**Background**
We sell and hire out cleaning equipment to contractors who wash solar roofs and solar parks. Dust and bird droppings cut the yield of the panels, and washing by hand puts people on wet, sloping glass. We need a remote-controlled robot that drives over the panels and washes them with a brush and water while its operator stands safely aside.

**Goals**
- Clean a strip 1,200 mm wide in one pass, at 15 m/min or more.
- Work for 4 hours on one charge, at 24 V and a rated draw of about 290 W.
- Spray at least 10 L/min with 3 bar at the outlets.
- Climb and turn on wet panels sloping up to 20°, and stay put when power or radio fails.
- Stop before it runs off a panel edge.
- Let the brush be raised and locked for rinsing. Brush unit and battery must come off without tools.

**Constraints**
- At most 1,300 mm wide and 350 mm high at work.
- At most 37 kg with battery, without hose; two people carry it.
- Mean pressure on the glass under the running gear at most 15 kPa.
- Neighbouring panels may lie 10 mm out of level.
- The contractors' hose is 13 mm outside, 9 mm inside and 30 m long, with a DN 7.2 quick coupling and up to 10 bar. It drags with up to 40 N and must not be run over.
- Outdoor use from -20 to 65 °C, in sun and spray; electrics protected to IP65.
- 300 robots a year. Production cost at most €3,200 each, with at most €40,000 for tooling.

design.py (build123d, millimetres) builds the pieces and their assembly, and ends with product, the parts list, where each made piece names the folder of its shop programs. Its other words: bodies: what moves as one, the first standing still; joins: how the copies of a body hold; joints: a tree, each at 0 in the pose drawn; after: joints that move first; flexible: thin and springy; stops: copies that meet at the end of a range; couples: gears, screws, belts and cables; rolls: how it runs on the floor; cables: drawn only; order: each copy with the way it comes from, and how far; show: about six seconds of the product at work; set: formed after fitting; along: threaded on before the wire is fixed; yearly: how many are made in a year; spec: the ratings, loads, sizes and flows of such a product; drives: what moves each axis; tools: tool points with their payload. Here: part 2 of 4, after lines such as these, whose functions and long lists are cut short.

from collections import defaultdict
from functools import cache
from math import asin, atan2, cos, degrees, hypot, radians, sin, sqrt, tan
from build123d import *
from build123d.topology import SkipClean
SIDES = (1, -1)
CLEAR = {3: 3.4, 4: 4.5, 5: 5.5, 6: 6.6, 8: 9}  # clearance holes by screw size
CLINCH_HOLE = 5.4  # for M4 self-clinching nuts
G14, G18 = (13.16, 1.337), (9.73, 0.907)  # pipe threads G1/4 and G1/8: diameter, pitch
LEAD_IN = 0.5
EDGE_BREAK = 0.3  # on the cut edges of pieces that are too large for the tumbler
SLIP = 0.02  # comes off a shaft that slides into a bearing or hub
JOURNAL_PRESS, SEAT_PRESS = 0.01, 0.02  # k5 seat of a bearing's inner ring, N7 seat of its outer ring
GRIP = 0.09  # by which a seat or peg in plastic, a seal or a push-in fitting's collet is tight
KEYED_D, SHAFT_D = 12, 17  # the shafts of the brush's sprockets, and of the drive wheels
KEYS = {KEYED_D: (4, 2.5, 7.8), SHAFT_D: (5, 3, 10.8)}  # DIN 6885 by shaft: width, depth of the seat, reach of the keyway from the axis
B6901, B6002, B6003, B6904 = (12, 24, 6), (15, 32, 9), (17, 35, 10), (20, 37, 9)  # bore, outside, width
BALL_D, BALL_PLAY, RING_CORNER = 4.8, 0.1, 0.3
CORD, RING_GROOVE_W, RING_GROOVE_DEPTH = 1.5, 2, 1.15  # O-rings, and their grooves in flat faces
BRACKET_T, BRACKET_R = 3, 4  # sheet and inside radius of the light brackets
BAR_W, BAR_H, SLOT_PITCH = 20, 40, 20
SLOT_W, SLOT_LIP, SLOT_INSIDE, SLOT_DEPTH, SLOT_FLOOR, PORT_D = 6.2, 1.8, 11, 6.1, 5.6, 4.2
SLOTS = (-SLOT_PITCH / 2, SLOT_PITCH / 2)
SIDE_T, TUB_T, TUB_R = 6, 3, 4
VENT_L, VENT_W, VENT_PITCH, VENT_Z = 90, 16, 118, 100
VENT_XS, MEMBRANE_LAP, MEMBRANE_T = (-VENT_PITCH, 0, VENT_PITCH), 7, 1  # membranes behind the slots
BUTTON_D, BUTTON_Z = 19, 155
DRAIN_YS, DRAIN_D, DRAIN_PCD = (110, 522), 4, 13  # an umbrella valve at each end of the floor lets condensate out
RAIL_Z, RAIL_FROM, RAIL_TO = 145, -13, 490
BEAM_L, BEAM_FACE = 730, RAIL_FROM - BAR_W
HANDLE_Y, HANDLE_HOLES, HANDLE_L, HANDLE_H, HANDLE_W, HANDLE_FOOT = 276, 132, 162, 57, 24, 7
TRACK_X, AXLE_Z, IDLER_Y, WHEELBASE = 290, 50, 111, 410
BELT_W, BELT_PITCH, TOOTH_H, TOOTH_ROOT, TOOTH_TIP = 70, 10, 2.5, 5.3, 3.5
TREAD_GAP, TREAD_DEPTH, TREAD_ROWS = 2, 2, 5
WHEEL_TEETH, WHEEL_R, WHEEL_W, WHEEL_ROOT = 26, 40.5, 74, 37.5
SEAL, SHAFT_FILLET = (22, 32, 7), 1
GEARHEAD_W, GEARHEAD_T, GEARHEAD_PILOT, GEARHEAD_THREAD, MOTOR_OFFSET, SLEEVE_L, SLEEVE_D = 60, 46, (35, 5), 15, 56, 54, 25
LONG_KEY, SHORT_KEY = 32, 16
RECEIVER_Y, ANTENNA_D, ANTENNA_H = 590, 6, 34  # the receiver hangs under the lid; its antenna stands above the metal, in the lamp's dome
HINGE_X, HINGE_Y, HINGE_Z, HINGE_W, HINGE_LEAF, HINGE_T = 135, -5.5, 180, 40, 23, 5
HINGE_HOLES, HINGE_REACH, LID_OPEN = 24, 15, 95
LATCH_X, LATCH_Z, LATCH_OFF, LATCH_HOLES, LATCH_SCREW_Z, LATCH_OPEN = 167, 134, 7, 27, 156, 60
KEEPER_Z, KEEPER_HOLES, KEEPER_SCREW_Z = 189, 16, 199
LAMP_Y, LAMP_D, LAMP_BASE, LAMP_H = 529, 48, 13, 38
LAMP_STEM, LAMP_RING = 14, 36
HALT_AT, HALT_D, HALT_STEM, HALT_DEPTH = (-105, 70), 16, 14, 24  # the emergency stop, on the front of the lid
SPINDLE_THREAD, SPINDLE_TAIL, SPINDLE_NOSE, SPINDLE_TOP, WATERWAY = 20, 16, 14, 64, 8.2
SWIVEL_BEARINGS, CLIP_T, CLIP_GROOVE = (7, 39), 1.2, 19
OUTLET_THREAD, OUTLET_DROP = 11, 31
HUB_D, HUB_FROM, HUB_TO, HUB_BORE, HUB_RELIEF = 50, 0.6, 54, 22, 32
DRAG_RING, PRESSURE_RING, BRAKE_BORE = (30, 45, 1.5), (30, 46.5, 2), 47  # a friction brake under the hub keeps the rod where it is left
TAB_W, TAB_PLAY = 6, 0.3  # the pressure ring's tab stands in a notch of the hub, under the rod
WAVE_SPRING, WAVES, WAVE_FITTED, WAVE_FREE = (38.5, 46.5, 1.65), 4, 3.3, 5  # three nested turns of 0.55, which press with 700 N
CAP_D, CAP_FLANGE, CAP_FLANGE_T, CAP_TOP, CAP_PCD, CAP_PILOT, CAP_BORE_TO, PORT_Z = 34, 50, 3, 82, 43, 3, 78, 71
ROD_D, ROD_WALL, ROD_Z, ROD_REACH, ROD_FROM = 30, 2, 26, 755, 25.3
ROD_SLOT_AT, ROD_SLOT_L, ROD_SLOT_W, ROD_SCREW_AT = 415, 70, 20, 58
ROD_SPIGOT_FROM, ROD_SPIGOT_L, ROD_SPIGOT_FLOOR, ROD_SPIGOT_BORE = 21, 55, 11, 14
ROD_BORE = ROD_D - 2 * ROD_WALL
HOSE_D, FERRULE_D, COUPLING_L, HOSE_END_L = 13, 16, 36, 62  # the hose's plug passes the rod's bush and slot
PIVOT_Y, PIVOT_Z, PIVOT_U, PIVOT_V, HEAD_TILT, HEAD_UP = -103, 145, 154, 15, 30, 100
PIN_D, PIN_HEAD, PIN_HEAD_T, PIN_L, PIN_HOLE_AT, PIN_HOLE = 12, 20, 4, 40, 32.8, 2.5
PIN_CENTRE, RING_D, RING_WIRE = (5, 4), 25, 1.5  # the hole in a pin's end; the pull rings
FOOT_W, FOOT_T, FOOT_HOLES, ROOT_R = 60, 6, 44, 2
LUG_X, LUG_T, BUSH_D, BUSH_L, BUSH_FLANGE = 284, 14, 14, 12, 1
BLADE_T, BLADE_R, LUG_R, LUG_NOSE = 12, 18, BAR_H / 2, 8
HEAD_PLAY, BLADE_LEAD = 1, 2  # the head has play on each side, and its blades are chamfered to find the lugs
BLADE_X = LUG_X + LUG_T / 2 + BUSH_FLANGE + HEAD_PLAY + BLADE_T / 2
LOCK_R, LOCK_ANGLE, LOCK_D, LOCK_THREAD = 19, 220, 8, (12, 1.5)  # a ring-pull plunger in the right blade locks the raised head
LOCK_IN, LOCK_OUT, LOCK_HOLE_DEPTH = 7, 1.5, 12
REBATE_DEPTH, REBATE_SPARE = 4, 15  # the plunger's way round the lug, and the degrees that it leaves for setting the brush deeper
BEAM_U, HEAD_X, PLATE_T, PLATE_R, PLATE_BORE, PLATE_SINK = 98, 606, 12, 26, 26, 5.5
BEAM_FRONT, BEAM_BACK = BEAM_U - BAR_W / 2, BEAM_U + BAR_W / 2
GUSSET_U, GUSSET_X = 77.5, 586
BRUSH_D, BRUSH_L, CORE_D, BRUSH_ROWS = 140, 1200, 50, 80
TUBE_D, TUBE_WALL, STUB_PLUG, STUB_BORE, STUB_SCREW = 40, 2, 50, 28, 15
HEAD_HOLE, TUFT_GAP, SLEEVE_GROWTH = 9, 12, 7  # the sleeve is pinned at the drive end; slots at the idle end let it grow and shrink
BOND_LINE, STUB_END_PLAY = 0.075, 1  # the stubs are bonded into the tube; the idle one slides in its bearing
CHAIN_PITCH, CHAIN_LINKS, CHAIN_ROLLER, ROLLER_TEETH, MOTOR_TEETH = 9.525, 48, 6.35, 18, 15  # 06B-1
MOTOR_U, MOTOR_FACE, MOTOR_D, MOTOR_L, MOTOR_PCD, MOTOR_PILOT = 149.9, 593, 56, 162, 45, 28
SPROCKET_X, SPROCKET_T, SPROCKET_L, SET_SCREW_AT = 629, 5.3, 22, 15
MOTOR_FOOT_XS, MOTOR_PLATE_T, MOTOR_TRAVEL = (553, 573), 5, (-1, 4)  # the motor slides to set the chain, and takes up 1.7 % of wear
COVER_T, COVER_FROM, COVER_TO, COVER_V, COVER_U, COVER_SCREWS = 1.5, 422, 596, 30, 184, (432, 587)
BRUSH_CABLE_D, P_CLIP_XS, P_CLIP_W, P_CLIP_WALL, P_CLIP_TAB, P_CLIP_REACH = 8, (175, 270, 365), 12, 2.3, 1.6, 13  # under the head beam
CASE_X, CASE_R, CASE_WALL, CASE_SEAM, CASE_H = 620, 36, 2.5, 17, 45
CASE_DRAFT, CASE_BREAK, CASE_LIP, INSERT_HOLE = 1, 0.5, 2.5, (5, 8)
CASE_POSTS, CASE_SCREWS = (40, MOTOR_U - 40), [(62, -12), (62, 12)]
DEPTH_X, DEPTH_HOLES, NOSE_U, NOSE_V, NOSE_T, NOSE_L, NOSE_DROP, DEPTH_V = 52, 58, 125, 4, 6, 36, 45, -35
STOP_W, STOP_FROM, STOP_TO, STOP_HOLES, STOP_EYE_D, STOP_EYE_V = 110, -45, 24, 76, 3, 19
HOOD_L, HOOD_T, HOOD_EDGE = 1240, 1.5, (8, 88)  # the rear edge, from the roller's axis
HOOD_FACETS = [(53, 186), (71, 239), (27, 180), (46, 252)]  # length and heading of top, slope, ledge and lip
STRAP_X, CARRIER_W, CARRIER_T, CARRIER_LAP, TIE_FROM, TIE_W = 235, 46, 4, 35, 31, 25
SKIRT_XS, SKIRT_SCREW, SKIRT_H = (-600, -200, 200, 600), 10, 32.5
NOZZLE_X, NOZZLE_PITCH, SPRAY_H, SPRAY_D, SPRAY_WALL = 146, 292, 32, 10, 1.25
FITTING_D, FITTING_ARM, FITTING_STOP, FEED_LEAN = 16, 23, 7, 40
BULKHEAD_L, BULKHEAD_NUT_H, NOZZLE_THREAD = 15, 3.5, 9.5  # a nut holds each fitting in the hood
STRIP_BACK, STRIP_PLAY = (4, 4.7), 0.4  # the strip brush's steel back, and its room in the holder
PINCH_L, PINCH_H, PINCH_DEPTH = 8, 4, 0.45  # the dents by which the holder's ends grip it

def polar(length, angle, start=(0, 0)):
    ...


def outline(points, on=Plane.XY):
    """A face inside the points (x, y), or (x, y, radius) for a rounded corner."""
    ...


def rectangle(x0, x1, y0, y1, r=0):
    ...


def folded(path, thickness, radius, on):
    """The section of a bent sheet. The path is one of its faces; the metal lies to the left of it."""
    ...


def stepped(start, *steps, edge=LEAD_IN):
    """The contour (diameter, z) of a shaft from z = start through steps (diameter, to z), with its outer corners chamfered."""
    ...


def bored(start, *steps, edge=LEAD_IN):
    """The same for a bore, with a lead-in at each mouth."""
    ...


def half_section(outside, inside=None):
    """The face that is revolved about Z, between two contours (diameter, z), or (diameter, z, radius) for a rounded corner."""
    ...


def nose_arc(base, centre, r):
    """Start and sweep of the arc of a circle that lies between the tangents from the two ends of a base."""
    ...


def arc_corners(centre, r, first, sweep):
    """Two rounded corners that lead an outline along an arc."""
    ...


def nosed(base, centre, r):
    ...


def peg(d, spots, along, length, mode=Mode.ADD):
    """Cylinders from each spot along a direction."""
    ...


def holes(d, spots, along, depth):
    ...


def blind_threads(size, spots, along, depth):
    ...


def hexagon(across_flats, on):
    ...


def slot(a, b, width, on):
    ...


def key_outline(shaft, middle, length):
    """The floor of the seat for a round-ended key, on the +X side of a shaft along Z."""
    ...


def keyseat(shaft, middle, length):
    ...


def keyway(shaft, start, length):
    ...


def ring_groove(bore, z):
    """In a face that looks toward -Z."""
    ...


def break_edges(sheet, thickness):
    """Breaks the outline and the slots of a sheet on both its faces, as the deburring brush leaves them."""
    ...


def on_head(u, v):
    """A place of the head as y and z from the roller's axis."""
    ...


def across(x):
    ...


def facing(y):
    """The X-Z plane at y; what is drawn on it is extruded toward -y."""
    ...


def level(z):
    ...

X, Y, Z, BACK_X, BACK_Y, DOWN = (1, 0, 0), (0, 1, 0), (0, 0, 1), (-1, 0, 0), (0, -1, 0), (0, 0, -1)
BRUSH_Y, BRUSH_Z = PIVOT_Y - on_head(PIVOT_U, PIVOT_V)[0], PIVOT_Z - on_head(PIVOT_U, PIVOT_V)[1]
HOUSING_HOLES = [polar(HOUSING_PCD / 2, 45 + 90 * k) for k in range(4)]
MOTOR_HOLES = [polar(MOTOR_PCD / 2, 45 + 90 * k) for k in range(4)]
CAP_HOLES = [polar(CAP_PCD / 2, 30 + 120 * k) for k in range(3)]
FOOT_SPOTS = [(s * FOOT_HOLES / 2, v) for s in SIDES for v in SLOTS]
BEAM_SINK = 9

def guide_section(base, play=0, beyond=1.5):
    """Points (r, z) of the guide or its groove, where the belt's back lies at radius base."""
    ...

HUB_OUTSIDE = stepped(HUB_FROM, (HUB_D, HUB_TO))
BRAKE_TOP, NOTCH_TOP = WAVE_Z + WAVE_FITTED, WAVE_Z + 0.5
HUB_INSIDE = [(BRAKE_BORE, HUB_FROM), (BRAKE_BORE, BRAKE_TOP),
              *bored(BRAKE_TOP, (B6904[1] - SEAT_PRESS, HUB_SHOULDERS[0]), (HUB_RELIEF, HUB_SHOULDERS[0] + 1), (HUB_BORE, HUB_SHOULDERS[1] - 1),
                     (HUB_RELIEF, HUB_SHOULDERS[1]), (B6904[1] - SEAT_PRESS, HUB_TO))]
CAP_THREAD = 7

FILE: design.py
def make_swivel_hub():
    with BuildPart() as hub:
        revolve(half_section(HUB_OUTSIDE, HUB_INSIDE), Axis.Z)
        holes(ROD_BORE, [(0, ROD_SPIGOT_FROM, ROD_Z)], Y, HUB_D / 2)
        holes(8, [(0, 0, ROD_Z)], Y, HUB_D / 2)
        blind_threads(3, [(x, y, HUB_TO) for x, y in CAP_HOLES], DOWN, CAP_THREAD)
        extrude(outline(rectangle(-(TAB_W + TAB_PLAY) / 2, (TAB_W + TAB_PLAY) / 2, B6904[1] / 2, HUB_D)), NOTCH_TOP, mode=Mode.SUBTRACT)
    return hub.part


def make_pressure_ring():
    """It turns with the hub, and the wave spring presses it on the drag ring."""
    bore, outside, thickness = PRESSURE_RING
    with BuildPart() as ring:
        with BuildSketch():
            Circle(outside / 2)
            Rectangle(TAB_W, HUB_D / 2 - TAB_PLAY, align=(Align.CENTER, Align.MIN))
            Circle(bore / 2, mode=Mode.SUBTRACT)
        extrude(amount=thickness)
    return ring.part


CAP_FROM = HUB_TO - CAP_PILOT
CAP_OUTSIDE = stepped(CAP_FROM, (B6904[1] - 0.07, HUB_TO), (CAP_FLANGE, HUB_TO + CAP_FLANGE_T), (CAP_D, CAP_TOP), edge=0.8)
CAP_INSIDE = [(SPINDLE_NOSE + 1.2, CAP_FROM), (SPINDLE_NOSE, CAP_FROM + 1.5), (SPINDLE_NOSE, CAP_BORE_TO)]


def make_swivel_cap():
    """The side port is G1/4."""
    with BuildPart() as cap:
        revolve(half_section(CAP_OUTSIDE), Axis.Z)
        revolve(half_section(CAP_INSIDE), Axis.Z, mode=Mode.SUBTRACT)
        holes(G14[0], [(0, 0, PORT_Z)], Y, CAP_D / 2)
        holes(CLEAR[3], [(x, y, HUB_TO) for x, y in CAP_HOLES], Z, CAP_FLANGE_T)
    return cap.part


ROD_SPIGOT = stepped(0, (ROD_BORE - 0.25, ROD_SPIGOT_L))


def make_rod_spigot():
    with BuildPart() as spigot:
        revolve(half_section(ROD_SPIGOT), Axis.Z)
        holes(CLEAR[8], [(0, 0, 0)], Z, ROD_SPIGOT_FLOOR)
        holes(ROD_SPIGOT_BORE, [(0, 0, ROD_SPIGOT_FLOOR)], Z, ROD_SPIGOT_L)
        holes(5, [(0, 0, ROD_SCREW_AT - ROD_SPIGOT_FROM)], X, ROD_BORE)
    return spigot.part


def make_swing_rod():
    """Along X from the swivel's axis; the hose enters through the slot on top."""
    reach = (ROD_SLOT_L - ROD_SLOT_W) / 2
    with BuildPart() as rod:
        peg(ROD_D, [(ROD_FROM, 0, 0)], X, ROD_REACH - ROD_FROM)
        chamfer(rod.edges().filter_by(GeomType.CIRCLE), EDGE_BREAK)
        holes(ROD_BORE, [(0, 0, 0)], X, ROD_REACH)
        extrude(slot((ROD_SLOT_AT - reach, 0), (ROD_SLOT_AT + reach, 0), ROD_SLOT_W, Plane.XY), ROD_D, mode=Mode.SUBTRACT)
        holes(CLEAR[5], [(ROD_SCREW_AT, 0, 0)], DOWN, ROD_D)
    return rod.part


# ---------------------------------------------------------------- head pivot and depth stop
LUG_PIVOT, BLADE_PIVOT = (0, BEAM_FACE - PIVOT_Y), (PIVOT_V, PIVOT_U - BEAM_BACK)
LOCK_U, LOCK_V = polar(LOCK_R, LOCK_ANGLE, (PIVOT_U, PIVOT_V))
LOCK_HEADING = 270 - HEAD_TILT - LOCK_ANGLE + HEAD_UP  # where the plunger stands on the right lug when the head is up
LOCK_SEAT, LOCK_HOLE = (LOCK_V, LOCK_U - BEAM_BACK), polar(LOCK_R, LOCK_HEADING, LUG_PIVOT)
LUG = ((0, LUG_PIVOT[1] + LUG_NOSE), LUG_R, LUG_T, (BUSH_D, LUG_PIVOT))
BLADE = (BLADE_PIVOT, BLADE_R, BLADE_T, (PIN_D, BLADE_PIVOT))
BLADE_BASE = [(s * BAR_H / 2, FOOT_T + ROOT_R) for s in SIDES]
BLADE_ARC = nose_arc(BLADE_BASE, BLADE_PIVOT, BLADE_R)
LUG_BOSS, REBATE_R = LOCK_R - LOCK_D / 2 - 0.5, 3


def blade_outline(nose, r):
    return [(-BAR_H / 2, 0), (BAR_H / 2, 0), BLADE_BASE[0], *nosed(BLADE_BASE, nose, r), BLADE_BASE[1]]


def tee_bracket(nose, r, thickness, bore):
    """A foot on z = 0 with a round-topped blade across X."""
    x = thickness / 2
    tee = [(FOOT_W / 2, 0), (FOOT_W / 2, FOOT_T), (x, FOOT_T, ROOT_R), (x, nose[1] + r + 1)]
    with BuildPart() as bracket:
        extrude(outline(blade_outline(nose, r), across(-FOOT_W / 2)), FOOT_W)
        extrude(outline(tee + [(-p[0], *p[1:]) for p in tee[::-1]], Plane.XZ), BAR_H, both=True, mode=Mode.INTERSECT)
        holes(bore[0], [(-x, *bore[1])], X, thickness)
        holes(CLEAR[5], FOOT_SPOTS, Z, FOOT_T)
    return bracket.part


def rebate_outline(boss):
    """What is cut from the lug's nose round a boss. The plunger meets the shoulder at its upper end, over the locking hole."""
    sweep, far = HEAD_UP + REBATE_SPARE, 2 * LUG_R + 5
    first = LOCK_HEADING - sweep

    def shoulder(reach, heading, side):
        return *polar(LOCK_D / 2, heading + 90 * side, polar(reach, heading, LUG_PIVOT)), REBATE_R

    return [shoulder(far, first, -1), shoulder(boss, first, -1), *arc_corners(LUG_PIVOT, boss, first, sweep), shoulder(boss, LOCK_HEADING, 1),
            shoulder(far, LOCK_HEADING, 1), (*polar(far + LUG_R, first + sweep / 2, LUG_PIVOT), REBATE_R)]


def make_pivot_lug():
    """Rebate and locking hole are on its +X face, which is turned toward the head bracket."""
    with BuildPart() as lug:
        add(tee_bracket(*LUG))
        holes(LOCK_D + 0.2, [(LUG_T / 2, *LOCK_HOLE)], BACK_X, LOCK_HOLE_DEPTH)
        extrude(outline(rebate_outline(LUG_BOSS), across(LUG_T / 2 - REBATE_DEPTH)), REBATE_DEPTH, mode=Mode.SUBTRACT)
    return lug.part


def make_head_bracket():
    """The chamfer runs round the nose on both faces, and ends in a cone."""
    (first, sweep), tip, depth = BLADE_ARC, BLADE_R + 1, BLADE_LEAD + 1
    with BuildPart() as bracket:
        add(tee_bracket(*BLADE))
        holes(LOCK_THREAD[0], [(-BLADE_T / 2, *LOCK_SEAT)], X, BLADE_T)
        for s in SIDES:
            face = Plane((s * BLADE_T / 2, *BLADE_PIVOT), (0, *polar(1, first)), X)
            groove = outline([(tip - depth, 0), (tip + depth, 0), (tip, -s * depth)], Plane.XZ)
            revolve(face * groove, Axis(face.origin, X), sweep, mode=Mode.SUBTRACT)
            for turn in (0, sweep):
                end = face.location * Rot(0, 0, turn) * Pos(tip, 0)
                revolve(end * outline([(0, 0), (depth, 0), (0, -s * depth)], Plane.XZ), Axis(end.position, X), mode=Mode.SUBTRACT)
    return bracket.part


PIVOT_PIN = stepped(-PIN_L, (PIN_D - 0.05, 0), (PIN_HEAD, PIN_HEAD_T), edge=1)


def make_pivot_pin():
    with BuildPart() as pin:
        revolve(half_section(PIVOT_PIN), Axis.Z)
        holes(PIN_HOLE, [(-PIN_D / 2, 0, -PIN_HOLE_AT)], X, PIN_D)
        holes(PIN_CENTRE[0], [(0, 0, -PIN_L)], Z, PIN_CENTRE[1])
    return pin.part


def make_depth_bracket():
    """The origin lies on the middle of the front beam's face."""
    def beside_nose(u, v):
        y, z = on_head(u, v)
        return BRUSH_Y + y - BEAM_FACE, BRUSH_Z + z - RAIL_Z

    h, root = BAR_H / 2, -BRACKET_T - BRACKET_R - 9
    cheek = [(0, h), (root, h), (*beside_nose(NOSE_U + NOSE_L + 4, NOSE_V + 2), 8), (*beside_nose(NOSE_U - 3, NOSE_V + 2), 5), (*beside_nose(NOSE_U - 3, -NOSE_DROP - 3), 5),
             (*beside_nose(NOSE_U + 25, -NOSE_DROP - 3), 8), (root, -h), (0, -h)]
    with BuildPart() as bracket:
        extrude(folded([(DEPTH_X, -100), (DEPTH_X, 0), (-DEPTH_X, 0), (-DEPTH_X, -100)], BRACKET_T, BRACKET_R, Plane.XY), 100, both=True)
        extrude(outline(cheek, Plane.YZ), DEPTH_X + 1, both=True, mode=Mode.INTERSECT)
        holes(CLEAR[5], [(s * DEPTH_HOLES / 2, 0, v) for s in SIDES for v in SLOTS], BACK_Y, BRACKET_T)
    return bracket.part


def make_depth_nose():
    """In the head's frame, as the head stands at work. Its lip carries the depth screw."""
    x = DEPTH_X - BRACKET_T
    with BuildPart() as nose:
        extrude(folded([(NOSE_U + NOSE_L, NOSE_V), (NOSE_U, NOSE_V), (NOSE_U, -NOSE_DROP)], NOSE_T, 1.5 * NOSE_T, across(-x)), 2 * x)
        holes(6, [(0, NOSE_U, DEPTH_V)], Y, NOSE_T)
    return nose.part


STOP_SPOTS = [(s * STOP_HOLES / 2, v) for s in SIDES for v in SLOTS]


def make_stop_plate():
    with BuildPart() as plate:
        extrude(outline(rectangle(-STOP_W / 2, STOP_W / 2, STOP_FROM, STOP_TO, 3)), BRACKET_T)
        holes(CLEAR[5], STOP_SPOTS, Z, BRACKET_T)
        holes(STOP_EYE_D, [(s * STOP_HOLES / 2, STOP_EYE_V) for s in SIDES], Z, BRACKET_T)
    return plate.part


# ---------------------------------------------------------------- head frame, roller and chain drive
PLATE_SCREWS = [(u, v) for u in (BEAM_U, GUSSET_U) for v in SLOTS]
PLATE_SEAT = B6002[1] - SEAT_PRESS
PLATE_BASE = [(BEAM_BACK, BAR_H / 2), (BEAM_BACK, -BAR_H / 2)]


def make_end_plate():
    """X is u, Y is v; z = 0 faces the roller."""
    with BuildPart() as plate:
        extrude(outline([(*PLATE_BASE[1], 2), (*PLATE_BASE[0], 2), *nosed(PLATE_BASE, (0, 0), PLATE_R)]), PLATE_T)
        holes(PLATE_BORE, [(0, 0)], Z, PLATE_T)
        revolve(half_section([(PLATE_SEAT + 2 * LEAD_IN, 0), (PLATE_SEAT, LEAD_IN), (PLATE_SEAT, B6002[2])]), Axis.Z, mode=Mode.SUBTRACT)
        holes(CLEAR[5], PLATE_SCREWS, Z, PLATE_T)
        holes(BEAM_SINK, [(u, v, PLATE_T) for u, v in PLATE_SCREWS], DOWN, PLATE_SINK)
        holes(4, CASE_SCREWS, Z, PLATE_T)
    return plate.part


TUBE_SCREW_XS = [s * (BRUSH_L / 2 - STUB_SCREW) for s in SIDES]


def make_roller_tube():
    with BuildPart() as tube:
        peg(TUBE_D, [(-BRUSH_L / 2, 0, 0)], X, BRUSH_L)
        holes(TUBE_D - 2 * TUBE_WALL, [(-BRUSH_L / 2, 0, 0)], X, BRUSH_L)
        holes(CLEAR[5], [(x, 0, TUBE_D / 2) for x in TUBE_SCREW_XS], DOWN, TUBE_D)
    return tube.part


# Stub shafts: z = 0 is the tube's end. The sleeve slides over their collars.
STUB_SHOULDER, STUB_SPROCKET = HEAD_X - BRUSH_L / 2, SPROCKET_X - BRUSH_L / 2
STUB_ROOT = [(TUBE_D - 2 * TUBE_WALL - 2 * BOND_LINE, 0), (TUBE_D - 0.5, 2)]
IDLE_STUB = stepped(-STUB_PLUG, *STUB_ROOT, (19.5, STUB_SHOULDER - STUB_END_PLAY), (B6002[0] - SLIP, STUB_SHOULDER + PLATE_T))
DRIVE_STUB = stepped(-STUB_PLUG, *STUB_ROOT, (19.5, STUB_SHOULDER), (B6002[0] + JOURNAL_PRESS, STUB_SPROCKET), (KEYED_D - SLIP, STUB_SPROCKET + SPROCKET_L))
STUB_HOLLOW = STUB_PLUG - 4


def stub_shaft(contour):
    revolve(half_section(contour), Axis.Z)
    holes(STUB_BORE, [(0, 0, -STUB_PLUG)], Z, STUB_HOLLOW)
    holes(5, [(-TUBE_D / 2, 0, -STUB_SCREW)], X, TUBE_D)


def make_idle_stub():
    with BuildPart() as stub:
        stub_shaft(IDLE_STUB)
    return stub.part


def make_drive_stub():
    with BuildPart() as stub:
        stub_shaft(DRIVE_STUB)
        keyseat(KEYED_D, STUB_SPROCKET + SPROCKET_L / 2, SHORT_KEY)
    return stub.part


def make_motor_bracket():
    """In the head's frame."""
    x, h, r = MOTOR_FACE + MOTOR_PLATE_T, BAR_H / 2, MOTOR_D / 2 + 1.5
    nose = MOTOR_U + sum(MOTOR_TRAVEL) / 2
    base = [(BEAM_BACK + 2 * MOTOR_PLATE_T + 1, -h), (BEAM_BACK + 2 * MOTOR_PLATE_T + 1, h)]
    with BuildPart() as bracket:
        extrude(folded([(MOTOR_FOOT_XS[0] - 10, BEAM_BACK), (x, BEAM_BACK), (x, nose + r + 1)], MOTOR_PLATE_T, MOTOR_PLATE_T, Plane.XY), r + 1, both=True)
        extrude(outline([(BEAM_BACK, h), (BEAM_BACK, -h), base[0], *nosed(base, (nose, 0), r), base[1]], across(x)), -100, mode=Mode.INTERSECT)
        for width, (u, v) in [(MOTOR_PILOT + 0.2, (0, 0)), *[(CLEAR[4], spot) for spot in MOTOR_HOLES]]:
            ends = [(MOTOR_U + u + travel, v) for travel in MOTOR_TRAVEL]
            extrude(slot(*ends, width, across(MOTOR_FACE)), MOTOR_PLATE_T, mode=Mode.SUBTRACT)
        holes(CLEAR[5], [(x, BEAM_BACK, v) for x in MOTOR_FOOT_XS for v in SLOTS], Y, MOTOR_PLATE_T)
    return bracket.part


def make_motor_cover():
    """In the head's frame."""
    h = BAR_H / 2
    path = [(BEAM_FRONT + 1, h), (BEAM_BACK + 1, h), (BEAM_BACK + 11, COVER_V), (COVER_U, COVER_V), (COVER_U, -COVER_V)]
    with BuildPart() as cover:
        extrude(folded(path, COVER_T, COVER_T, across(COVER_FROM)), COVER_TO - COVER_FROM)
        holes(CLEAR[5], [(x, BEAM_U, h) for x in COVER_SCREWS], Z, COVER_T)
    return cover.part


def case_outline(inset, z):
    return slot((0, 0), (MOTOR_U, 0), 2 * (CASE_R - inset), level(z))


def case_hollow(rim, floor):
    with BuildPart() as hollow:
        extrude(case_outline(CASE_WALL, rim), abs(floor - rim), Z if floor > rim else DOWN, taper=CASE_DRAFT)
        fillet(hollow.edges().group_by(Axis.Z)[-1 if floor > rim else 0], 1)
    return hollow.part


def make_chain_case():
    """X is u, Y is v. A pad stands it off the end plate; a lip locates the cover."""
    pad, post, on_floor = CASE_X - HEAD_X - PLATE_T, CASE_H - 2 * CASE_WALL, (Align.CENTER, Align.CENTER, Align.MIN)
    with BuildPart() as case:
        extrude(case_outline(0, CASE_SEAM - CASE_BREAK), CASE_SEAM - CASE_BREAK, DOWN, taper=CASE_DRAFT)
        fillet(case.edges().group_by(Axis.Z)[0], 2)
        extrude(case_outline(0, CASE_SEAM - CASE_BREAK), CASE_BREAK, taper=45)
        extrude(case_outline(CASE_WALL / 2 + 0.1, CASE_SEAM), CASE_LIP)
        add(case_hollow(CASE_SEAM + CASE_LIP, CASE_WALL), mode=Mode.SUBTRACT)
        extrude(slot((0, 0), (BEAM_U - 10, 0), BAR_H, level(-pad)), pad)
        with Locations(*[(u, 0, CASE_WALL) for u in CASE_POSTS]):
            Cone(5.5, 4.8, post, align=on_floor)
        with Locations(*[(u, 0, -pad) for u in CASE_POSTS]):
            Cone(3.2, 2.6, pad + post - INSERT_HOLE[1], align=on_floor, mode=Mode.SUBTRACT)
        holes(INSERT_HOLE[0], [(u, 0, CASE_H - CASE_WALL) for u in CASE_POSTS], DOWN, INSERT_HOLE[1])
        holes(B6002[0] + 1.5, [(0, 0, -pad)], Z, pad + CASE_WALL)
        extrude(slot(*[(MOTOR_U + travel, 0) for travel in MOTOR_TRAVEL], KEYED_D + 2, Plane.XY), CASE_WALL, mode=Mode.SUBTRACT)
        holes(CLEAR[4], [(u, v, -pad) for u, v in CASE_SCREWS], Z, pad + CASE_WALL)
    return case.part


def make_chain_cover():
    with BuildPart() as cover:
        extrude(case_outline(0, CASE_SEAM + CASE_BREAK), CASE_H - CASE_SEAM - CASE_BREAK, taper=CASE_DRAFT)
        fillet(cover.edges().group_by(Axis.Z)[-1], 3)
        extrude(case_outline(0, CASE_SEAM + CASE_BREAK), CASE_BREAK, DOWN, taper=45)
        add(case_hollow(CASE_SEAM, CASE_H - CASE_WALL), mode=Mode.SUBTRACT)
        extrude(case_outline(CASE_WALL / 2 - 0.1, CASE_SEAM), CASE_LIP + 0.3, mode=Mode.SUBTRACT)
        holes(CLEAR[4], [(u, 0, CASE_H) for u in CASE_POSTS], DOWN, CASE_WALL)
    return cover.part


# ---------------------------------------------------------------- hood and spray bar, drawn upright about the roller's axis
HOOD_PATH = [HOOD_EDGE]
for facet in HOOD_FACETS:
    HOOD_PATH.append(polar(*facet, HOOD_PATH[-1]))
HOOD_SLOPE, LIP_HEADING = HOOD_FACETS[0][1] - 180, HOOD_FACETS[3][1]
LEDGE_Y, LEDGE_Z = (HOOD_PATH[2][0] + HOOD_PATH[3][0]) / 2, HOOD_PATH[2][1]
NOZZLE_XS = [s * (NOZZLE_X + k * NOZZLE_PITCH) for k in (0, 1) for s in SIDES]


def folded_hood():
    screw, inward = polar(-SKIRT_SCREW, LIP_HEADING, HOOD_PATH[-1]), polar(1, LIP_HEADING + 90)
    with BuildPart() as hood:
        extrude(folded(HOOD_PATH, HOOD_T, HOOD_T, across(-HOOD_L / 2)), HOOD_L)
        holes(10, [(x, LEDGE_Y, LEDGE_Z) for x in NOZZLE_XS], DOWN, HOOD_T)
        holes(CLEAR[4], [(x, *screw) for x in SKIRT_XS], (0, *inward), HOOD_T)
    return hood.part


def make_hood():
    with BuildPart() as hood:
        add(folded_hood())
        break_edges(hood, HOOD_T)
    return hood.part


CARRIER_START = polar(HOOD_T + CARRIER_T, HOOD_SLOPE - 90, HOOD_EDGE)


def folded_hood_carrier():
    """Two straps and the tie between them, in one piece."""
    start_u = CARRIER_START[0] * cos(radians(HEAD_TILT)) + CARRIER_START[1] * sin(radians(HEAD_TILT))
    corner = polar((BEAM_BACK - start_u) / cos(radians(HEAD_TILT - HOOD_SLOPE)), HOOD_SLOPE, CARRIER_START)
    path = [polar(-CARRIER_LAP, HOOD_SLOPE, CARRIER_START), corner, on_head(BEAM_BACK, -BAR_H / 2)]
    tie = [polar(reach, HOOD_SLOPE, CARRIER_START) for reach in (TIE_FROM, TIE_FROM + TIE_W)]
    with BuildPart() as carrier:
        for s in SIDES:
            extrude(folded(path, CARRIER_T, CARRIER_T, across(s * STRAP_X - CARRIER_W / 2)), CARRIER_W)
        extrude(folded(tie, CARRIER_T, CARRIER_T, across(-STRAP_X)), 2 * STRAP_X)
        holes(CLEAR[5], [(s * STRAP_X, *on_head(BEAM_BACK, v)) for s in SIDES for v in SLOTS], (0, *on_head(1, 0)), CARRIER_T)
    return carrier.part


def make_hood_carrier():
    with BuildPart() as carrier:
        add(folded_hood_carrier())
        break_edges(carrier, CARRIER_T)
    return carrier.part


# From the hood's lower edge: Y inward, Z up its lip. The strip brush hangs on the channel's two lips.
STRIP_Y, STRIP_Z, HOLDER_W, HOLDER_H, HOLDER_MOUTH = 3.7, -7, 7.4, 8.4, 2.9
HOLDER_HALF = [(HOLDER_W / 2, -HOLDER_H), (HOLDER_MOUTH / 2, -HOLDER_H), (HOLDER_MOUTH / 2, STRIP_Z), ((STRIP_BACK[0] + STRIP_PLAY) / 2, STRIP_Z),
               ((STRIP_BACK[0] + STRIP_PLAY) / 2, STRIP_Z + STRIP_BACK[1] + STRIP_PLAY)]
HOLDER_SECTION = [(HOOD_T, 18), (HOOD_T, -0.3), (0, -0.3), *[(STRIP_Y - y, z) for y, z in HOLDER_HALF], *[(STRIP_Y + y, z) for y, z in HOLDER_HALF[::-1]],
                  (HOLDER_W, -0.3), (HOOD_T + 1.5, -0.3), (HOOD_T + 1.5, 18)]


def strip_back(x, play=0):
    half = (STRIP_BACK[0] + play) / 2
    return outline(rectangle(STRIP_Y - half, STRIP_Y + half, STRIP_Z, STRIP_Z + STRIP_BACK[1] + play), across(x))


def open_skirt_holder():
    with BuildPart() as holder:
        extrude(outline(HOLDER_SECTION, across(-HOOD_L / 2)), HOOD_L)
        holes(CLEAR[4], [(x, 0, SKIRT_SCREW) for x in SKIRT_XS], Y, 5)
    return holder.part


def make_skirt_holder():
    """The strip brush is slid into the open channel; then pliers pinch both ends onto it."""
    with BuildPart() as holder:
        add(open_skirt_holder())
        for x in (-HOOD_L / 2, HOOD_L / 2 - PINCH_L):
            extrude(strip_back(x, STRIP_PLAY), PINCH_L)
            extrude(strip_back(x), PINCH_L, mode=Mode.SUBTRACT)
            for y in (0, HOLDER_W - PINCH_DEPTH):
                extrude(outline(rectangle(y, y + PINCH_DEPTH, STRIP_Z, STRIP_Z + PINCH_H), across(x)), PINCH_L, mode=Mode.SUBTRACT)
    return holder.part


INNER_TUBE_L, OUTER_TUBE_L = NOZZLE_X - 2 * FITTING_STOP, NOZZLE_PITCH - 2 * FITTING_STOP


def spray_tube(length):
    with BuildPart() as tube:
        peg(SPRAY_D, [(-length / 2, 0, 0)], X, length)
        holes(SPRAY_D - 2 * SPRAY_WALL, [(-length / 2, 0, 0)], X, length)
    return tube.part


def make_inner_spray_tube():
    return spray_tube(INNER_TUBE_L)


def make_outer_spray_tube():
    return spray_tube(OUTER_TUBE_L)


# ---------------------------------------------------------------- bought parts
@cache
def make_cap_screw(size, length):
    head = {3: 5.5, 4: 7, 5: 8.5, 6: 10, 8: 13}[size]
    with BuildPart() as screw:
        revolve(half_section(stepped(-length, (size, 0), (head, size), edge=0.3)), Axis.Z)
        extrude(hexagon(0.78 * size, level(size / 2)), size, mode=Mode.SUBTRACT)
    return screw.part


@cache
def make_button_screw(size, length):
    head, high = 1.9 * size, 0.55 * size
    with BuildPart() as screw:
        revolve(half_section([(size, -length), (size, 0), (head, 0), (head, 0.15 * high), (0.9 * head, 0.4 * high), (0.42 * head, high)]), Axis.Z)
        extrude(hexagon(0.6 * size, level(high / 3)), size, mode=Mode.SUBTRACT)
    return screw.part


def make_pan_screw(size, length):
    head, high = 1.87 * size, 0.8 * size
    with BuildPart() as screw:
        revolve(half_section([(size, -length), (size, 0), (head, 0), (head, high, high / 2)], [(0, -length), (0, high)]), Axis.Z)
        for plane in (Plane.XZ, Plane.YZ):
            extrude(outline([(size / 2, high), (size / 6, high / 4), (-size / 6, high / 4), (-size / 2, high)], plane), size / 8, both=True, mode=Mode.SUBTRACT)
    return screw.part


def make_hex_bolt(size, length, across_flats, height):
    with BuildPart() as bolt:
        peg(size, [(0, 0, 0)], DOWN, length)
        extrude(hexagon(across_flats, Plane.XY), height)
    return bolt.part


@cache
def make_nut(size, across_flats, height):
    with BuildPart() as nut:
        extrude(hexagon(across_flats, Plane.XY), height)
        holes(size, [(0, 0, 0)], Z, height)
    return nut.part


@cache
def make_ring(bore, outside, width, start=0):
    with BuildPart() as ring:
        peg(outside, [(0, 0, start)], Z, width)
        if bore:
            holes(bore, [(0, 0, start)], Z, width)
    return ring.part


def make_inner_ring(bore, outside, width, ball=0):
    with BuildPart() as ring:
        add(make_ring(bore, bore + 0.32 * (outside - bore), width))
        if ball:  # the row of balls is one ring with it
            chamfer(ring.edges().filter_by(GeomType.CIRCLE).sort_by(SortBy.RADIUS)[:2], RING_CORNER)
            with Locations((0, 0, width / 2)):
                Torus((bore + outside) / 4, ball / 2)
    return ring.part


def make_outer_ring(bore, outside, width, ball=0):
    with BuildPart() as ring:
        add(make_ring(bore + 0.32 * (outside - bore) + 0.6, outside, width))
        if ball:
            with Locations((0, 0, width / 2)):
                Torus((bore + outside) / 4, ball / 2 + BALL_PLAY, mode=Mode.SUBTRACT)
    return ring.part


@cache
def make_clinch_nut():
    with BuildPart() as nut:
        revolve(half_section([(CLINCH_HOLE, -0.9), (CLINCH_HOLE, 0), (7.9, 0), (7.9, 2)], [(4, -0.9), (4, 2)]), Axis.Z)
    return nut.part


@cache
def make_slot_nut():
    """z = 0 is the extrusion's face; the slot runs along X."""
    half = [(2.9, -0.5), (2.9, -SLOT_LIP), (5.1, -SLOT_LIP), (5.1, -3.3), (3, -5.4)]
    with BuildPart() as nut:
        extrude(outline(half + [(-y, z) for y, z in half[::-1]], across(-5)), 10)
        holes(5, [(0, 0, 0)], DOWN, SLOT_DEPTH)
    return nut.part


@cache
def make_key(shaft, length):
    """As it lies in its seat on a shaft along Z."""
    with BuildPart() as key:
        extrude(key_outline(shaft, 0, length), KEYS[shaft][0])
    return key.part


def make_wave_spring():
    bore, outside, stack = WAVE_SPRING
    rise, places = WAVE_FITTED + 0.2 - stack, 8 * WAVES
    rims = [Edge.make_spline([(*polar(d / 2, 360 * k / places), rise * sin(radians(180 * WAVES * k / places)) ** 2) for k in range(places)], periodic=True)
            for d in (bore, outside)]
    with BuildPart() as spring:
        add(Solid.extrude(Face.make_surface_from_curves(*rims), (0, 0, stack)))
    return spring.part


P_CLIP_R = BRUSH_CABLE_D / 2 + P_CLIP_WALL

def make_p_clip():
    """Its tab lies on z = 0, and its loop, beside it toward +Y, grips a cable along X."""
    end = (-P_CLIP_W / 2, P_CLIP_REACH, P_CLIP_R + 0.2)
    with BuildPart() as clip:
        extrude(outline([(P_CLIP_W / 2, P_CLIP_REACH), (-P_CLIP_W / 2, P_CLIP_REACH), (-P_CLIP_W / 2, -6, 5), (P_CLIP_W / 2, -6, 5)]), P_CLIP_TAB)
        peg(2 * P_CLIP_R, [end], X, P_CLIP_W)
        holes(BRUSH_CABLE_D, [end], X, P_CLIP_W)
        holes(5.3, [(0, 0, 0)], Z, P_CLIP_TAB)
    return clip.part


def make_o_ring(bore, cord=CORD):
    with BuildPart() as ring:
        Torus((bore + cord) / 2, cord / 2)
    return ring.part


def make_pull_ring():
    return make_o_ring(RING_D - 2 * RING_WIRE, RING_WIRE)


def make_drain_valve():
    """Its umbrella lies under the floor, on z = 0, and its bulb above it."""
    with BuildPart() as valve:
        revolve(half_section([(6, -2), (20, -0.6), (20, 0), (DRAIN_D, 0), (DRAIN_D, TUB_T), (DRAIN_D + 1.2, TUB_T), (DRAIN_D + 1.2, TUB_T + 1), (2, TUB_T + 4)]), Axis.Z)
    return valve.part


# The plunger: z = 0 is the blade's outer face. Its spring, which presses the pin on the rebate's floor, is inside the unit
LOCK_TIP = LUG_X + LUG_T / 2 - REBATE_DEPTH - BLADE_X - BLADE_T / 2
LOCK_COLLAR, LOCK_BODY_L, LOCK_EYE = 3, 24, 34


def make_lock_body():
    with BuildPart() as body:
        revolve(half_section(stepped(-BLADE_T, (LOCK_THREAD[0], 0), (13, LOCK_BODY_L))), Axis.Z)
        extrude(hexagon(14, Plane.XY), 6)
        extrude(hexagon(14, level(LOCK_BODY_L - 9)), 8)
        chamber = bored(-BLADE_T, (LOCK_D + 0.04, 0), (10, LOCK_IN + LOCK_COLLAR + LOCK_OUT), (5.1, LOCK_BODY_L), edge=0.2)
        revolve(half_section(chamber), Axis.Z, mode=Mode.SUBTRACT)
    return body.part


def make_lock_pin():
    with BuildPart() as pin:
        revolve(half_section(stepped(LOCK_TIP, (LOCK_D, LOCK_IN), (9.9, LOCK_IN + LOCK_COLLAR), (5, LOCK_EYE + 3), edge=0.3)), Axis.Z)
        holes(RING_WIRE + 0.7, [(-LOCK_D / 2, 0, LOCK_EYE)], X, LOCK_D)
    return pin.part


def make_circlip():
    with BuildPart() as clip:
        revolve(outline(rectangle(CLIP_GROOVE / 2, 11.8, 0, CLIP_T), Plane.XZ), Axis.Z, 335)
    return clip.part


CLIP_EYE, CLIP_NECK = (20, 4.5), (10.5, 2.2)


def make_wire_clip():
    """An R-clip: its straight leg lies along X in the pin's cross hole, its wavy leg shuts the eye and springs round the pin."""
    r, (x, y) = PIN_D / 2 + 1, CLIP_EYE
    with BuildPart() as clip:
        with BuildLine() as wire:
            Line((-13, 0), (x, 0))
            ThreePointArc((x, 0), (x + y, y), (x, 2 * y))
            for start, end in (((x, 2 * y), CLIP_NECK), (CLIP_NECK, (0, r))):
                Spline(start, end, tangents=[(-1, 0), (-1, 0)])
            Spline((0, r), (-7.5, 4.2), (-13, 6.5), tangents=[(-1, 0), (-1, 0.6)])
        with BuildSketch(Plane.YZ.offset(-13)):
            Circle(1)
        sweep(path=wire.line)
    return clip.part


@cache
def make_gland(size):
    body, high = (16.8, 22) if size == 12 else (21.3, 25)
    with BuildPart() as gland:
        revolve(half_section([(size, -8), (size, 5.5), (body, 5.5), (body, high - 6), (size, high)]), Axis.Z)
        extrude(hexagon(size + 3, Plane.XY), 3.5)
        holes(6.5 if size == 12 else 10, [(0, 0, -8)], Z, high + 8)
    return gland.part


def make_blanking_plug():
    with BuildPart() as plug:
        revolve(half_section(stepped(-SIDE_T, (16, 0), (20, 3))), Axis.Z)
        extrude(hexagon(8, level(0.5)), 3, mode=Mode.SUBTRACT)
    return plug.part


@cache
def make_vent_membrane():
    x, y = VENT_L / 2 + MEMBRANE_LAP, VENT_W / 2 + MEMBRANE_LAP
    with BuildPart() as membrane:
        extrude(outline(rectangle(-x, x, -y, y, 5)), MEMBRANE_T)
    return membrane.part


def make_rod_bush():
    """It keeps the rod's edge off the hose."""
    with BuildPart() as bush:
        revolve(half_section(stepped(-12, (ROD_BORE + GRIP, 0), (ROD_D, 3), edge=1), bored(-12, (FERRULE_D + 4, 3), edge=1.5)), Axis.Z)
    return bush.part


def make_lip_seal():
    bore, outside, width = SEAL
    with BuildPart() as seal:
        revolve(half_section([(outside + GRIP, 0), (outside + GRIP, width)],
                             [(bore + 2, 0), (bore + 2, 3), (bore, 5), (bore + 3, width), (bore + 4, 2), (outside - 3, 2), (outside - 3, width)]), Axis.Z)
    return seal.part


def make_pivot_bush():
    end = BUSH_FLANGE - BUSH_L
    with BuildPart() as bush:
        revolve(half_section([(BUSH_D + GRIP, end), (BUSH_D + GRIP, 0), (20, 0), (20, BUSH_FLANGE / 2), (20 - BUSH_FLANGE, BUSH_FLANGE)],
                             [(PIN_D + 0.03, end), (PIN_D + 0.03, BUSH_FLANGE)]), Axis.Z)
    return bush.part


@cache
def make_end_cap():
    with BuildPart() as cap:
        extrude(outline(rectangle(-BAR_H / 2, BAR_H / 2, -BAR_W / 2, BAR_W / 2, 1.5)), 3)
        chamfer(cap.edges().group_by(Axis.Z)[-1], 0.8)
        peg(PORT_D + GRIP, [(v, 0, 0) for v in SLOTS], DOWN, 6)
    return cap.part


@cache
def make_handle():
    half = [(HANDLE_L / 2, 0), (HANDLE_L / 2, 14, 12), (HANDLE_L / 2 - 29, HANDLE_H, 26)]
    grip = [(HANDLE_L / 2 - 25, 0), (HANDLE_L / 2 - 43, HANDLE_H - 18, 14)]
    with BuildPart() as handle:
        extrude(outline(half + [(-p[0], *p[1:]) for p in half[::-1] + grip] + grip[::-1], facing(HANDLE_W / 2)), HANDLE_W)
        fillet([e for e in handle.edges() if abs(abs(e.center().Y) - HANDLE_W / 2) < 0.01 and e.center().Z > 0.1], 8)
        spots = [(s * HANDLE_HOLES / 2, 0, HANDLE_FOOT) for s in SIDES]
        holes(10, spots, Z, HANDLE_H)
        holes(CLEAR[5], spots, DOWN, HANDLE_FOOT)
    return handle.part


def belt_place(step, r, aside=0):
    """A point of the belt at radius r, so many pitches along it from under the drive wheel."""
    wrap, run = WHEEL_TEETH / 2, WHEELBASE / BELT_PITCH
    lap, along = divmod(step + aside / BELT_PITCH, wrap + run)
    x, y = polar(r, 360 / WHEEL_TEETH * along - 90, (WHEELBASE / 2, 0)) if along <= wrap else (WHEELBASE / 2 - (along - wrap) * BELT_PITCH, r)
    return (-x, -y) if lap % 2 else (x, y)


@cache
def make_track_belt():
    """T10 teeth in two rows beside a V guide, and a tread of oblong blocks."""
    steps, tip, sole = range(WHEEL_TEETH + 2 * WHEELBASE // BELT_PITCH), WHEEL_R - TOOTH_H, AXLE_Z - TREAD_DEPTH
    tooth = [(WHEEL_R + 0.03, -TOOTH_ROOT / 2), (tip, -TOOTH_TIP / 2), (tip, TOOTH_TIP / 2), (WHEEL_R + 0.03, TOOTH_ROOT / 2)]
    gap = [(AXLE_Z, -TREAD_GAP / 2), (sole, -TREAD_GAP / 2), (sole, TREAD_GAP / 2), (AXLE_Z, TREAD_GAP / 2)]
    ends, row = [(-WHEELBASE / 2, 0), (WHEELBASE / 2, 0)], BELT_W / TREAD_ROWS
    tread = outline([belt_place(n, *p) for n in steps for p in gap], level(-BELT_W / 2))
    groove = slot(*ends, 2 * AXLE_Z + 2, Plane.XY) - slot(*ends, 2 * sole - 1, Plane.XY)
    teeth = outline([belt_place(n, *p) for n in steps for p in tooth], level(-BELT_W))
    with BuildPart() as guide:
        section = outline(guide_section(WHEEL_R), across(WHEELBASE / 2))
        extrude(section, WHEELBASE, BACK_X)
        revolve(section, Axis((WHEELBASE / 2, 0, 0), DOWN), 90)
        mirror(about=Plane.XZ)
        mirror(about=Plane.YZ)
    with SkipClean(), BuildPart() as belt:
        grooves = [Solid.extrude(Pos(0, 0, k * row - (BELT_W + TREAD_GAP) / 2) * groove.face(), (0, 0, TREAD_GAP)) for k in range(1, TREAD_ROWS)]
        add(Solid.extrude(tread, (0, 0, BELT_W)).cut(Solid.extrude(teeth, (0, 0, 2 * BELT_W)), *grooves))
        add(guide.part)
    return belt.part


@cache
def make_track_gearmotor():
    """Flat gearhead, motor and brake; z = 0 is the mounting face, the motor lies toward +X."""
    h = GEARHEAD_W / 2
    with BuildPart() as unit:
        extrude(outline(rectangle(-h, MOTOR_OFFSET + h, -h, h, 6)), -GEARHEAD_T)
        revolve(half_section(stepped(-1, (GEARHEAD_PILOT[0] - SLIP, GEARHEAD_PILOT[1]))), Axis.Z)
        peg(GEARHEAD_W - 3, [(MOTOR_OFFSET, 0, -GEARHEAD_T)], DOWN, 58)
        peg(GEARHEAD_W - 10, [(MOTOR_OFFSET, 0, -GEARHEAD_T - 58)], DOWN, 28)
        holes(SLEEVE_D + 0.2, [(0, 0, SIDE_T)], DOWN, SLEEVE_L)
        holes(5, HOUSING_HOLES, DOWN, GEARHEAD_THREAD)
    return unit.part


@cache
def make_track_output():
    with BuildPart() as sleeve:
        revolve(half_section(stepped(SIDE_T - SLEEVE_L, (SLEEVE_D, SIDE_T), edge=1.2)), Axis.Z)
        holes(SHAFT_D, [(0, 0, SIDE_T)], DOWN, SLEEVE_L)
        keyway(SHAFT_D, SIDE_T - SLEEVE_L, SLEEVE_L)
    return sleeve.part


def make_brush_gearmotor():
    """z = 0 is the mounting face."""
    with BuildPart() as unit:
        revolve(half_section(stepped(-MOTOR_L, (MOTOR_D - 4, 14 - MOTOR_L), (MOTOR_D + 1, -64), (MOTOR_D - 3, -60), (MOTOR_D, 0), (MOTOR_PILOT, 2.5))), Axis.Z)
        holes(KEYED_D + 0.1, [(0, 0, 2.5)], DOWN, 30)
        holes(4, MOTOR_HOLES, DOWN, 10)
    return unit.part


def make_brush_output():
    with BuildPart() as shaft:
        revolve(half_section(stepped(-27, (KEYED_D, SPROCKET_X + SPROCKET_L - MOTOR_FACE))), Axis.Z)
        keyseat(KEYED_D, SPROCKET_X + SPROCKET_L / 2 - MOTOR_FACE, SHORT_KEY)
    return shaft.part


def pitch_radius(teeth):
    return CHAIN_PITCH / 2 / sin(radians(180 / teeth))


def chain_pins():
    """Each pin as (u, v), and the angles at which a pin lies on the roller's and on the motor's sprocket."""
    big, small = pitch_radius(ROLLER_TEETH), pitch_radius(MOTOR_TEETH)
    lean = degrees(asin((big - small) / MOTOR_U))
    on_big, on_small = ROLLER_TEETH * (180 + 2 * lean) / 360, MOTOR_TEETH * (180 - 2 * lean) / 360
    run = (CHAIN_LINKS - on_big - on_small) / 2

    def between(a, b, share):
        return a[0] + (b[0] - a[0]) * share, a[1] + (b[1] - a[1]) * share

    def pin(k):
        if k <= on_big:
            return polar(big, 90 - lean + k * 360 / ROLLER_TEETH)
        if k <= on_big + run:
            return between(polar(big, 270 + lean), polar(small, 270 + lean, (MOTOR_U, 0)), (k - on_big) / run)
        if k <= CHAIN_LINKS - run:
            return polar(small, 270 + lean + (k - on_big - run) * 360 / MOTOR_TEETH, (MOTOR_U, 0))
        return between(polar(big, 90 - lean), polar(small, 90 - lean, (MOTOR_U, 0)), (CHAIN_LINKS - k) / run)

    return [pin(k) for k in range(CHAIN_LINKS)], 90 - lean, 270 + lean + (-on_big - run) % 1 * 360 / MOTOR_TEETH


def make_chain():
    pins, inside, plates = chain_pins()[0], 5.72, 2.8
    with BuildPart() as chain:
        for z in (inside / 2, -inside / 2 - plates):
            with BuildSketch(level(z)):
                add([outline([polar(3, degrees(atan2(b[1] - a[1], b[0] - a[0])) + turn, end) for end, turn in ((a, 90), (a, -90), (b, -90), (b, 90))])
                     for a, b in zip(pins, [*pins[1:], pins[0]])])
                with Locations(*pins):
                    Circle(4.1)
            extrude(amount=plates)
        peg(CHAIN_ROLLER, [(u, v, -inside / 2) for u, v in pins], Z, inside)
    return chain.part


def make_sprocket(teeth, hub):
    r, seat = pitch_radius(teeth), CHAIN_ROLLER / 2 + 0.02
    with BuildPart() as sprocket:
        with BuildSketch():
            Circle(r + 2.6)
            with PolarLocations(r, teeth):
                Circle(seat, mode=Mode.SUBTRACT)
                Polygon((-1.3, -2.9), (3.2, -4.7), (3.2, 4.7), (-1.3, 2.9), align=None, mode=Mode.SUBTRACT)
        extrude(amount=SPROCKET_T)
        peg(hub, [(0, 0, 0)], Z, SPROCKET_L)
        holes(KEYED_D, [(0, 0, 0)], Z, SPROCKET_L)
        keyway(KEYED_D, 0, SPROCKET_L)
        holes(5, [(0, 0, SET_SCREW_AT)], Y, hub / 2)
    return sprocket.part


def make_bristle_sleeve():
    """Rows of tufts on a polypropylene core, which four screw heads drive: two in holes, two in slots that are open to the idle end."""
    row = BRUSH_L / BRUSH_ROWS  # each row of tufts is one ring
    tufts = [(d, k * row + z - BRUSH_L / 2) for k in range(BRUSH_ROWS) for d, z in ((CORE_D, 4), (BRUSH_D, 1), (BRUSH_D, row - 1), (CORE_D, row - 4))]
    with BuildPart() as sleeve:
        revolve(half_section([(CORE_D, -BRUSH_L / 2), *tufts, (CORE_D, BRUSH_L / 2)], [(TUBE_D + 0.2, -BRUSH_L / 2), (TUBE_D + 0.2, BRUSH_L / 2)]), Axis.Z)
        pinned, sliding = TUBE_SCREW_XS
        for width, start in ((TUFT_GAP, CORE_D / 2), (HEAD_HOLE, 0)):
            for s in SIDES:
                holes(width, [(s * start, 0, pinned)], (s, 0, 0), BRUSH_D / 2)
                extrude(slot((0, sliding + SLEEVE_GROWTH), (0, -BRUSH_L / 2), width, across(s * start)), s * BRUSH_D / 2, mode=Mode.SUBTRACT)
        down = 270 - HEAD_TILT - chain_pins()[1]
        extrude(Rot(0, 0, down) * outline(rectangle(BRUSH_Z - 0.5, BRUSH_D, -BRUSH_D, BRUSH_D)), BRUSH_L, both=True, mode=Mode.SUBTRACT)
    return sleeve.part


def make_strip_brush():
    bundles = 155
    wide = HOOD_L / bundles
    comb = [(k * wide + x - HOOD_L / 2, z) for k in range(bundles) for x, z in ((0, -10), (0.5, -SKIRT_H), (wide - 0.5, -SKIRT_H))]
    with BuildPart() as strip:
        extrude(outline([*comb, (HOOD_L / 2, -10), (HOOD_L / 2, -5), (-HOOD_L / 2, -5)], facing(STRIP_Y)), 1.2, both=True)
        extrude(strip_back(-HOOD_L / 2), HOOD_L)
    return strip.part


@cache
def make_corner_bracket():
    """The corner is at the origin: one leg lies along X on the beam, the tapped one along Y on the end plate."""
    reach, leg = HEAD_X - GUSSET_X, BEAM_FRONT - GUSSET_U
    with BuildPart() as bracket:
        extrude(outline([(0, 0), (reach + 8, 0), (reach + 8, 3), (6, 3), (6, leg + 6), (0, leg + 6)]), 19, both=True)
        extrude(outline([(0, 0), (reach + 8, 3), (6, leg + 6)]), 1.5, both=True)
        holes(CLEAR[5], [(reach, 0, v) for v in SLOTS], Y, 3)
        holes(5, [(0, leg, v) for v in SLOTS], X, 6)
    return bracket.part


def push_in_port(centre, way):
    """An arm of a push-in fitting for 10 mm tube, with its release collar."""
    at = Vector(centre)
    peg(FITTING_D - 3.4, [at], way, FITTING_ARM)
    peg(FITTING_D, [at + Vector(way) * FITTING_STOP], way, FITTING_ARM - FITTING_STOP - 4)
    peg(FITTING_D, [at + Vector(way) * (FITTING_ARM - 2)], way, 2)


def push_in_fitting(ways, stem=0, thread=G18, thread_l=BULKHEAD_L):
    """Ports about a point at the height of the stem, whose hexagon bears on z = 0."""
    centre = (0, 0, stem)
    with BuildPart() as fitting:
        with Locations(centre):
            Box(FITTING_D - 3, FITTING_D + 0.4, FITTING_D + 0.4)
        fillet(fitting.edges().filter_by(Axis.X), 4)
        for way in ways:
            push_in_port(centre, way)
        if stem:
            peg(12, [centre], DOWN, stem)
            extrude(hexagon(thread[0] + 4.3, Plane.XY), 6)
            peg(thread[0], [(0, 0, 0)], DOWN, thread_l)
            holes(6, [(0, 0, stem + 3.5)], DOWN, stem + thread_l + 3.5)
        for way in ways:
            holes(7.4 if way[0] else 6, [Vector(centre) - Vector(way) * 2], way, FITTING_ARM)
            holes(SPRAY_D - GRIP, [Vector(centre) + Vector(way) * FITTING_STOP], way, FITTING_ARM)
    return fitting.part


@cache
def make_nozzle_tee():
    return push_in_fitting([X, BACK_X], SPRAY_H)


@cache
def make_nozzle_elbow():
    return push_in_fitting([X], SPRAY_H)


def make_feed_tee():
    return push_in_fitting([X, BACK_X, Z])


def make_outlet_elbow():
    return push_in_fitting([X], OUTLET_DROP - SPINDLE_TAIL, G14, 9)


@cache
def make_nozzle():
    with BuildPart() as nozzle:
        extrude(hexagon(14, Plane.XY), 11)
        revolve(half_section([(11, 11), (11, 14), (8, 16)]), Axis.Z)
        holes(G18[0], [(0, 0, 0)], Z, NOZZLE_THREAD)
        holes(2, [(0, 0, 0)], Z, 16)
        extrude(outline([(0, 13.5), (1, 16), (-1, 16)], Plane.YZ), 6, both=True, mode=Mode.SUBTRACT)
    return nozzle.part


def make_hose_coupling():
    """The socket of the quick coupling, R1/4."""
    with BuildPart() as socket:
        revolve(half_section(stepped(-9, (G14[0], 1), (16, 16), (21, COUPLING_L))), Axis.Z)
        extrude(hexagon(17, level(1)), 7)
        revolve(half_section(bored(-9, (7.2, COUPLING_L / 2), (12, COUPLING_L))), Axis.Z, mode=Mode.SUBTRACT)
    return socket.part


def make_hose_end():
    """The coupling's plug, crimped on the supply hose."""
    with BuildPart() as end:
        revolve(half_section(stepped(COUPLING_L / 2, (12, COUPLING_L + 2), (FERRULE_D, HOSE_END_L)), [(7.2, COUPLING_L / 2), (7.2, HOSE_END_L)]), Axis.Z)
    return end.part


def hinge_leaf(way):
    """The hinge's pin lies along X; the wall is at y = -HINGE_Y."""
    extrude(outline(rectangle(-HINGE_W / 2, HINGE_W / 2, way * 5.4, way * HINGE_LEAF, 2), facing(-HINGE_Y)), HINGE_T)
    holes(CLEAR[4], [(s * HINGE_HOLES / 2, -HINGE_Y, way * HINGE_REACH) for s in SIDES], BACK_Y, HINGE_T)


@cache
def make_hinge_base():
    """Its knuckles have a nose on which the open leaf lands."""
    face = polar(-HINGE_Y - HINGE_T, LID_OPEN)
    nose = [(0, 0), polar(4, LID_OPEN + 90, face), polar(8.5, LID_OPEN + 90, face), (-5, -5), (1, -9), (5, -9), (5, 0)]
    with BuildPart() as leaf:
        hinge_leaf(-1)
        for x in (-HINGE_W / 2, HINGE_W / 4):
            peg(10, [(x, 0, 0)], X, HINGE_W / 4)
            extrude(outline(nose, across(x)), HINGE_W / 4)
        peg(4, [(-HINGE_W / 2, 0, 0)], X, HINGE_W)
    return leaf.part


@cache
def make_hinge_flap():
    x = HINGE_W / 4 - 0.05
    with BuildPart() as leaf:
        hinge_leaf(1)
        peg(10, [(-x, 0, 0)], X, 2 * x)
        extrude(outline(rectangle(1, 5, 0, 7), across(-x)), 2 * x)
        holes(4.05, [(-x, 0, 0)], X, 2 * x)
    return leaf.part


@cache
def make_latch_base():
    """The lever's pin lies along X; the wall is at y = -LATCH_OFF."""
    with BuildPart() as base:
        extrude(outline(rectangle(-19, 19, -9, 36, 4), facing(2 - LATCH_OFF)), 2)
        for x in (-10, 8.1):
            extrude(outline([(-6, -6), (4, -4, 3), (4, 4, 3), (-6, 10)], across(x)), 1.9)
        peg(3, [(-10, 0, 0)], X, 20)
        holes(CLEAR[4], [(s * LATCH_HOLES / 2, -LATCH_OFF, LATCH_SCREW_Z - LATCH_Z) for s in SIDES], Y, 2)
    return base.part


@cache
def make_latch_lever():
    """Its bail is drawn down over the keeper; its heel lands on the base when it is open."""
    floor, catch = 2 - LATCH_OFF, KEEPER_Z - LATCH_Z
    with BuildPart() as lever:
        extrude(outline([(0, floor / sin(radians(LATCH_OPEN))), (5, -2, 3), (8, 20, 20), (6, 41, 2), (floor, 41), (floor, 30), (-3.5, 0)], across(-8)), 16)
        extrude(outline(rectangle(-11, 11, 38, catch + 3, 3), facing(0.5)), 3)
        extrude(outline(rectangle(-8, 8, 41, catch, 1), facing(1)), 4, mode=Mode.SUBTRACT)
        holes(3.05, [(-8, 0, 0)], X, 16)
    return lever.part


@cache
def make_latch_keeper():
    """The bail rides up its ramp, which draws the lid down into the gasket."""
    with BuildPart() as keeper:
        extrude(outline(rectangle(-14, 14, -5, 16, 3), facing(2)), 2)
        extrude(outline([(1, -5), (15, -5), (15, -3), (8, 0), (1, 0)], across(-6.5)), 13)
        holes(CLEAR[4], [(s * KEEPER_HOLES / 2, 0, KEEPER_SCREW_Z - KEEPER_Z) for s in SIDES], Y, 2)
    return keeper.part


EYE_L, EYE_BARREL = 24, 4.5


@cache
def make_lanyard_eye():
    """It lies on z = 0; its barrel is swaged onto the wire, which leaves along X."""
    with BuildPart() as eye:
        extrude(outline([(-6, -6, 6), (12, -6, 5), (12, 6, 5), (-6, 6, 6)]), 1)
        peg(EYE_BARREL, [(9, 0, EYE_BARREL / 2 + 0.1)], X, EYE_L - 9)
        holes(5.3, [(0, 0, 0)], Z, 1)
    return eye.part


def make_lamp_base():
    with BuildPart() as base:
        revolve(half_section(stepped(-LAMP_STEM, (16, 0), (LAMP_D, LAMP_BASE), edge=1)), Axis.Z)
        ring_groove(LAMP_RING, 0)
        holes(ANTENNA_D + 0.1, [(0, 0, -LAMP_STEM)], Z, LAMP_STEM + LAMP_BASE)
    return base.part


def make_lamp_dome():
    r, wall = LAMP_D / 2 - 1.5, 2
    with BuildPart() as dome:
        for inset, mode in ((0, Mode.ADD), (wall, Mode.SUBTRACT)):
            revolve(outline([(0, LAMP_BASE), (r - inset, LAMP_BASE), (r - inset, LAMP_H - inset, r - 3 - inset), (0, LAMP_H - inset)], Plane.XZ), Axis.Z, mode=mode)
    return dome.part


def make_main_button():
    with BuildPart() as button:
        revolve(half_section(stepped(-32, (15, -16), (BUTTON_D, 0), (22, 2.5), (14, 5))), Axis.Z)
    return button.part


def make_emergency_stop():
    with BuildPart() as halt:
        revolve(half_section(stepped(-HALT_DEPTH, (HALT_D - 1, -HALT_STEM), (HALT_D, 0), (24, 3), (18, 12), (30, 26))), Axis.Z)
    return halt.part
